**Background**

Installers of audio, network and power equipment fix each unit's ears to 19-inch rack rails with four screws. They work from the front aisle, often holding the unit with one hand. Dropped loose hardware and scratched ears cost them time. We want a 10-32 rack mounting screw for retail packs and for racks shipped with screws.

**Goals**

- It arrives ready to use. Nothing comes loose when it is handled or removed.
- Fingers can start it, applying up to 0.3 N m.
- Normal tightening is 1.5 to 2.5 N m, without damage to the product or the ear's paint. A strong hand gives about 3 N m, which must not break it.
- It can be refitted 20 times.
- Four hold a 20 kg unit without threadlock. Its centre of mass is up to 150 mm behind the ears, and the upper and lower screws are at least 75 mm apart.
- Factory cost is at most 6 US cents, packed in bulk.

**Constraints**

- Volume: 2,000,000 a year.
- Thread: 10-32 UNF, for 2B threads in rails 2 to 3 mm thick, or in cage nuts whose thread ends up to 8 mm behind the rail's front face.
- Ears: 1.5 to 5 mm thick, with round-ended slots up to 7.1 mm high and 10.3 mm long.
- Reach: through the whole cage nut with the thickest ear, and at most 15 mm behind the rail's front face with the thinnest.
- Neighbours: rail holes are as close as 12.7 mm, and each screw must turn freely beside a fitted one.
- Front: at most 7 mm proud of the ear, and black to match the rack.
- Driver: No. 2 cross, ISO 4757 type H.
- Breaking load: at least 5.3 kN.
- Environment: dry rooms, 5 to 50 °C.
- Maker: a general fastener firm with turning, stamping, heat treatment, plastics and rubber moulding, cold forming, thread rolling, plating, blackening, wire forming and automatic assembly. It buys in wire, bar, strip, polymers and standard tooling.

## Design

**What a hand does to a 10-32 thread**

The unit's weight is the small load and the driver is the large one. I take 3.1 N m for a strong hand. With friction at 0.15, the torque per newton of clamp is the sum of three levers: 0.13 mm for the pitch, 0.37 mm for the thread's friction and 0.64 mm for friction under a foot of about 4.3 mm mean radius. That makes 1.14 mm, so 3.1 N m gives about 2,700 N. Normal tightening at 1.5 N m gives 1,320 N, and 2.5 N m gives 2,190 N.

The 20 kg unit weighs 196 N. Its overhang presses the tops of the ears against the rail and pulls 196 × 150 / 75 = 392 N on the two lower screws, or 196 N each, well under the clamp.

**Bridging the slot without scratching the ear**

A slot 7.1 mm high and 10.3 mm long leaves little under an ordinary screw head. An 8.6 mm head would bear only on thin strips above and below the slot, and would turn on the paint. I need a wide foot, something soft that stays still on the ear, and a rim that fingers can turn.

- **One large headed screw.** The head and wide rim together hold about 380 mm³. From 4.25 mm wire that is 27 mm of length, or 6.3 wire diameters. Two heading blows gather about 4.5, so it needs more blows or turning. I expect that to cost too much, but have not priced it.
- **A screw in a nylon cup.** This saves a piece. But the cone of the head bears on only 15 mm² seen along the axis, so even 1.5 N m gives 88 MPa, above nylon's strength of roughly 80 MPa.
- **A screw in a steel cup, on a thin acetal washer.** Steel takes the cone's pressure and acetal protects the paint. I choose this.

The head is oval countersunk, so it sinks into the cup. The set stands 5.65 mm proud of the ear, inside the 7 mm limit.

**One length for every ear**

The screw is 19.05 mm (3/4 inch) from the tip to the top of the cone, which leaves 15 mm of thread below the washer. With a 5 mm ear it reaches 10 mm behind the rail's face, 9.5 mm of it full thread, against 8 mm needed. With a 1.5 mm ear it reaches 13.5 mm. With the same head and washer, a 5/8 inch screw would reach only 6.8 mm behind the thickest ear, and a 7/8 inch one would stand 16.7 mm behind the thinnest.

**Making fingers turn the screw**

Only the crown stands above the cup's rim, so fingers hold the cup. In a loose cup the screw would stay still. I put a straight-knurled collar, 7.1 mm over the knurl, under the cone and press it into a 7.0 mm socket. The hardened knurl bites into softer steel over about 0.9 mm of height. I estimate that it holds 1 N m against the fingers' 0.3 N m; this is to be tested.

The collar stops 0.2 mm above the socket's floor, so the 82 degree cone seats first. Clamp force then runs through the cone and not the knurl. The cup's upper recess is 9.4 mm across and clears the 8.6 mm head by 0.4 mm all round.

**The screw's steel and recess**

At 2,700 N the thread's 12.9 mm² stress area carries 209 MPa in tension. With the thread's share of the torque, the combined stress is about 280 MPa. Soft wire would survive that at roughly 0.7 of its yield, but the recess must also take a hard driver 20 times. I therefore use 23MnB4 boron steel, hardened and tempered to about 800 MPa. The thread's breaking load is then 800 × 12.9 = 10.3 kN.

The recess is type H No. 2, 4.8 mm across at the mouth and 3.1 mm deep at its point. About 1.5 mm of metal remains between the ends of its wings and the 0.5 mm fillet at the neck.

**A washer that stays on**

A loose washer is the piece that gets dropped. This one has three inward tabs on a 4.5 mm circle, 0.15 to 0.30 mm under the rolled crests. A plain 4.5 mm hole would have to stretch nearly 7% all round to pass the largest crest; the tabs can give instead, with notches between them out to 6 mm diameter. The washer is 0.8 mm thick, one pitch, so each tab always lies on a crest. The thread runs right up to the cup so that the tabs have crests to grip there.

**Width: neighbours against pressure**

The cup is 11.7 mm across and the washer 11.8 mm, which leaves 0.9 mm between washers in holes 12.7 mm apart. The price of that gap is pressure. The cup's flat foot is 11.3 mm across, and over the largest slot only 38 mm² of it is backed by the ear. With the screw centred, the washer sees 35 MPa at 1.5 N m, 58 MPa at 2.5 N m and 71 MPa at a strong hand's full effort. A cup of 11.1 mm would leave its neighbour 0.6 mm more room, but only 28 mm² would be backed and the washer would see 80 MPa at 2.5 N m. PA6 falls to about 45 MPa in room air, so the washer is of acetal, which holds about 65 MPa.

That thin margin is lost when the ear hangs on the screw, which then lies against the edge of the largest slot, 1.15 mm off centre. One side of the foot has only 6 mm² behind it. If the screw does not hold the cup square, 41% of the clamp lands there: 0.41 × 2,190 / 6 = 150 MPa at 2.5 N m, and 90 MPa at 1.5 N m. A foot or a washer that bears this has still to be worked out, and tested against that edge; the model has neither.

**Two million a year at six cents**

- **Screw.** It is cold headed from wire in two blows. The head takes 2.2 wire diameters, within reach of that process. The blank is at the thread's pitch diameter, because rolling raises the crests from it. The thread stops 1.2 mm, or 1.5 pitches, short of the collar to give the dies room. Thread and knurl are rolled before hardening.
- **Cup.** Turning at ten seconds each would take some 5,600 machine hours a year and cut much of the bar to chips. I form it from a slug of C10C wire: upset to a disc, sink the seat and socket, and pierce the web in the bore. Every step opens toward the punch, and the outer edges have radii.
- **Washer.** It is moulded in black acetal, 16 at a time, which is 125,000 shots a year. It is flat, needs no slides, and is alike on both faces, so the feeder need not sort it.
- **Finish.** Both steel pieces are blackened and oiled. Black oxide is enough for dry rooms and adds only about a micron to the thread.

Wire and acetal are bought in, and the recess punch is a stock pattern.

**Assembly along one axis**

1. Harden the screw, then blacken and oil both steel pieces, so that the acetal never meets a hot bath.
2. Drop the screw through the cup. The 5.1 mm bore clears the thread by about 0.3 mm on diameter. Press until the cone seats.
3. Push the washer over the chamfered tip and along the thread to the cup.
4. Inspect, count and pack.

**Check against the brief**

- **Ready to use, nothing loose:** not shown yet. A washer that sticks to the ear would unscrew from the thread as the screw comes out; the grip of knurl and tabs is to be tested.
- **Finger start at 0.3 N m:** to be tested; estimated hold 1 N m.
- **1.5 to 2.5 N m without damage:** missed. Centred over the largest slot the washer sees at most 58 MPa, under acetal's 65 MPa at room temperature but over the 50 MPa or so that it holds at 50 °C. Against the slot's edge one side can see 90 MPa even at 1.5 N m, and may be marked. The foot or the washer must change, and protection of the paint is then to be tested.
- **3 N m without breaking:** to be tested, because the cup has to bridge the largest slot and bends there. The thread sees 280 MPa and the cup's seat 180 MPa. In a 2 mm rail, with half the pitch cylinder as metal, the screw's thread sees about 200 MPa in shear. The washer is crushed locally, at 71 MPa when centred and 0.41 × 2,700 / 6 = 185 MPa against the slot's edge, so this stays open until a foot or washer is found that bears it.
- **20 refits:** to be tested, on recess and tabs, and on the faces of the changed washer.
- **20 kg on four screws:** met when freshly tightened at 1.5 N m. Friction holds 0.15 × 4 × 1,320 = 792 N against 196 N.
- **No threadlock:** to be tested. The lead angle of 3.4 degrees is below the friction angle, but acetal creeps and some clamp is lost.
- **Cost of 6 cents:** not costed; the three pieces, hardening and assembly have to be priced before release. Heading, forming, moulding and black oxide serve it.
- **Volume:** met in the choice of processes.
- **Thread:** 10-32 UNF, met.
- **Reach:** met, 10 mm with the thickest ear, 9.5 mm of it full thread against 8 mm needed, and 13.5 mm with the thinnest against 15 mm allowed.
- **Neighbours:** met in threaded rails, 0.9 mm clear; to be tried in cage nuts, which float.
- **Front:** met, 5.65 mm proud. Head and cup are black, and so is the washer, because its 0.8 mm edge shows.
- **Driver:** met in form.
- **Breaking load of 5.3 kN:** met by calculation in the thread, 10.3 kN; the head, thinned by the recess, is to be tested.
- **Dry rooms, 5 to 50 °C:** met by the finish, but missed by the washer at 50 °C. Its replacement, or a wider-bearing foot, must be sized for that heat; creep at 50 °C is to be tested.

The washer neither seals the hole nor insulates, since the shank may touch the ear. No earth bond should rely on this screw.

design.py (build123d, millimetres) builds the pieces and their assembly, and ends with product, the parts list, where each made piece names the folder of its shop programs. Its other words: bodies: what moves as one, the first standing still; joins: how the copies of a body hold; joints: a tree, each at 0 in the pose drawn; flexible: thin and springy; stops: copies that meet at the end of a range; order: each copy with the way it comes from, and how far; show: about six seconds of the product at work; stands: false if it is held, hung or bolted down; mounted: what a wall, door or bench holds; comes_out: pulls right out; hosted: borne by the machine named in part_of; part_of: the larger machine; yearly: how many are made in a year; spec: the ratings, loads, sizes and flows of such a product; tools: tool points with their payload.

FILE: design.py
"""10-32 x 3/4 rack screw: an oval-head screw pressed into a steel cup, with a push-on acetal washer."""
from math import radians, tan

from build123d import *


# Screw: thread No. 10-32 UNF to ASME B1.1, oval countersunk head after ASME B18.6.3
THREAD_D = 4.826  # nominal; the rolled crests are 4.65 to 4.80, and the helix is drawn plain
PITCH = 25.4 / 32
LENGTH = 19.05  # from the tip to the top of the head's cone
THREAD_LENGTH = 15.8  # runs right through the washer
TURNS = 17  # in the rail, through the thinnest ear
TIP_D = 3.8
NECK_D = 4.25  # the blank, at the class 2A pitch diameter, left between thread and head
NECK_R = 0.5
HEAD_D = 8.6
CONE_ANGLE = 82  # of head and seat
RIM_H = 0.5
RIM_R = 0.4
CROWN_H = 1.1
COLLAR_D = 7.1  # over a straight knurl, which bites into the cup so that fingers on the cup turn the screw
COLLAR_Z = 17  # 1.5 pitches beyond the thread
COLLAR_R = 0.2  # leads the knurl in

# Cross recess: ISO 4757 type H No. 2, for a Phillips PH2 driver
RECESS_SPAN = 4.8  # m, at the mouth
FLOOR_D = 2.29  # g, where the wings' ends meet the point
WING_W = 0.74  # f, at that level and at its upper limit
FLANK_R = 0.5  # leaves the core b, 1.46 across at that level
WING_ANGLE = 26.5  # of the wings' ends to the axis
FLANK_ANGLE = 4  # of the wings' sides, so that the flutes between them lean 5.75
POINT_ANGLE = 28  # of the conical floor

# Cup: a countersunk finishing washer, narrower than the 12.7 between EIA-310 rack holes
CUP_D = 11.7
CUP_H = 3.7
CUP_BORE = 5.1
SOCKET_D = COLLAR_D - 0.1  # takes the knurl
CUP_FLOOR = 1  # leaves room under the collar, so that the cone seats
GAP_D = 9.4  # the open ring round the head
GAP_H = 0.6
CUP_RIM_R = 0.6
CUP_EDGE_R = 0.2

# Retaining washer, alike on both faces: pushed on in one stroke, it grips the thread's crests with its tabs
WASHER_D = 11.8
WASHER_T = 0.8  # one pitch, so that each tab always lies on a crest
NOTCH_D = 6
GRIP_D = 4.5  # free size, 0.15 to 0.3 under the crests
TABS = 3
TAB_W = 2.2
TAB_R = 0.15
TAB_TURN = 65

SLOPE = tan(radians(CONE_ANGLE / 2))
CUP_Z = THREAD_LENGTH
WASHER_Z = CUP_Z - WASHER_T
TOP_Z = LENGTH + RIM_H + CROWN_H
MOUTH_Z = TOP_Z - CROWN_H * (RECESS_SPAN / HEAD_D) ** 2  # where the wings' ends meet the crown
FLOOR_Z = MOUTH_Z - (RECESS_SPAN - FLOOR_D) / 2 / tan(radians(WING_ANGLE))
POINT_Z = FLOOR_Z - FLOOR_D / 2 * tan(radians(POINT_ANGLE))
AXIS_Z = WASHER_D / 2


def cone_z(d):
    """Height above the tip at which the head's cone has this diameter."""
    return LENGTH - (HEAD_D - d) / 2 / SLOPE


def corners(sketch, d):
    """The corners of a half section that lie on this diameter, lowest first."""
    return sketch.vertices().filter_by(lambda v: abs(2 * v.X - d) < 1e-6).sort_by(Axis.Y)


def screw_section():
    """Half section of the screw, with thread and knurl plain at their major diameters."""
    chamfer_h = (THREAD_D - TIP_D) / 2
    rim = (HEAD_D / 2, LENGTH + RIM_H)
    with BuildSketch() as half:
        with BuildLine():
            Polyline((0, TOP_Z), (0, 0), (TIP_D / 2, 0), (THREAD_D / 2, chamfer_h), (THREAD_D / 2, THREAD_LENGTH),
                     (NECK_D / 2, THREAD_LENGTH), (NECK_D / 2, COLLAR_Z), (COLLAR_D / 2, COLLAR_Z),
                     (COLLAR_D / 2, cone_z(COLLAR_D)), (HEAD_D / 2, LENGTH), rim)
            TangentArc((0, TOP_Z), rim, tangent=(1, 0))
        make_face()
        fillet(corners(half, HEAD_D), RIM_R)
        fillet(corners(half, NECK_D)[-1], NECK_R)
        fillet(corners(half, COLLAR_D)[0], COLLAR_R)
    return half.sketch


def cross_section(z):
    """Four overlong wings, as wide as they are at this height, joined by rounded flanks."""
    width = WING_W + 2 * (z - FLOOR_Z) * tan(radians(FLANK_ANGLE))
    with BuildSketch() as cross:
        Rectangle(HEAD_D, width)
        Rectangle(width, HEAD_D)
        fillet(cross.vertices().sort_by_distance((0, 0, 0))[:4], FLANK_R)
    return cross.sketch


def recess():
    """The driver's room: a cross that narrows downward, within the cone of the wings' ends and the point."""
    top_r = FLOOR_D / 2 + (TOP_Z - FLOOR_Z) * tan(radians(WING_ANGLE))
    with BuildPart() as room:
        for z in (POINT_Z, TOP_Z):
            with BuildSketch(Plane.XY.offset(z)):
                add(cross_section(z))
        loft(ruled=True)
        with BuildSketch(Plane.XZ):
            Polygon((0, POINT_Z), (FLOOR_D / 2, FLOOR_Z), (top_r, TOP_Z), (0, TOP_Z), align=None)
        revolve(axis=Axis.Z, mode=Mode.INTERSECT)
    return room.part


def cup_section():
    """Half section of the cup: a bore, the socket for the knurl, the head's seat, the gap and a rounded rim."""
    gap_z = CUP_H - GAP_H
    seat_d = HEAD_D - 2 * (LENGTH - CUP_Z - gap_z) * SLOPE
    with BuildSketch() as half:
        Polygon((CUP_BORE / 2, 0), (CUP_D / 2, 0), (CUP_D / 2, CUP_H), (GAP_D / 2, CUP_H), (GAP_D / 2, gap_z),
                (seat_d / 2, gap_z), (SOCKET_D / 2, cone_z(SOCKET_D) - CUP_Z), (SOCKET_D / 2, CUP_FLOOR),
                (CUP_BORE / 2, CUP_FLOOR), align=None)
        fillet(corners(half, CUP_D)[-1], CUP_RIM_R)
        fillet([corners(half, CUP_D)[0], *corners(half, GAP_D), corners(half, SOCKET_D)[0]], CUP_EDGE_R)
    return half.sketch


def make_screw():
    with BuildPart() as screw:
        with BuildSketch(Plane.XZ):
            add(screw_section())
        revolve(axis=Axis.Z)
        add(recess(), mode=Mode.SUBTRACT)
    return screw.part


def make_cup():
    with BuildPart() as cup:
        with BuildSketch(Plane.XZ):
            add(cup_section())
        revolve(axis=Axis.Z)
    return cup.part


def make_washer():
    with BuildPart() as washer:
        with BuildSketch() as ring:
            Circle(WASHER_D / 2)
            Circle(NOTCH_D / 2, mode=Mode.SUBTRACT)
            with PolarLocations(NOTCH_D / 2, TABS):
                Rectangle(NOTCH_D / 2, TAB_W)
            Circle(GRIP_D / 2, mode=Mode.SUBTRACT)
            fillet(ring.face().inner_wires()[0].vertices(), TAB_R)
        extrude(amount=WASHER_T)
    return washer.part


if __name__ == "__main__":
    lying = Location((0, 0, AXIS_Z), (0, 90, 0))
    assembly = Compound(children=[
        lying * make_screw(),  # Screw-1
        lying * Pos(0, 0, CUP_Z) * make_cup(),  # Cup-1
        lying * Pos(0, 0, WASHER_Z) * Rot(0, 0, TAB_TURN) * make_washer(),  # Washer-1
    ])

product = {
    "name": "10-32 x 3/4 rack screw",
    "yearly": 2000000,
    "pieces": {
        "Screw": {"folder": "screw", "material": "bolt steel 23MnB4", "finish": "blackened steel",
                  "threads": [{"male": True, "d": THREAD_D, "pitch": PITCH, "from": [0, 0, 0], "to": [0, 0, THREAD_LENGTH]}]},
        "Cup": {"folder": "cup", "material": "cold-heading steel C10C", "finish": "blackened steel"},
        "Washer": {"folder": "washer", "material": "POM", "finish": "black", "flexible": True},
    },
    "bodies": {"washer": ["Washer-1"], "screw": ["Screw-1", "Cup-1"]},
    "joins": [["Screw-1", "Cup-1", "press"]],
    "joints": [{"name": "tighten", "type": "screw", "on": "washer", "moves": "screw", "at": [CUP_Z, 0, AXIS_Z], "axis": [-1, 0, 0],
                "pitch": PITCH, "range": [-360 * TURNS, 0], "hosted": True, "comes_out": True}],
    "stops": [{"joint": "tighten", "at": 0, "between": ["Cup-1", "Washer-1"]}],
    "order": [
        {"put": ["Cup-1"]},
        {"put": ["Screw-1"], "from": [1, 0, 0], "travel": TOP_Z},
        {"put": ["Washer-1"], "from": [-1, 0, 0], "travel": CUP_Z + 1},
    ],
    "show": [{"move": {"tighten": -180 * TURNS}, "seconds": 3}, {"move": {"tighten": 0}, "seconds": 3}],
    "stands": False,
    "mounted": ["Washer-1"],
    "part_of": "19-inch equipment rack",
    "spec": {
        "size": [TOP_Z, WASHER_D, WASHER_D],
        "grams": 4.9,
        "mates": [["Screw-1", "10-32 UNF"]],
        "swap": {"pull": [1, 0, 0], "grip": "Cup-1", "release": "tighten", "tools": True, "undo": ["Screw-1"]},
        # A hand's full torque on the driver, and the rail's pull on the thread that it gives.
        "loads": [{"joint": "tighten", "newton_metres": 3.1},
                  {"on": "Screw-1", "newtons": 2700, "way": [-1, 0, 0], "at": [THREAD_LENGTH / 2, 0, AXIS_Z]}],
    },
}
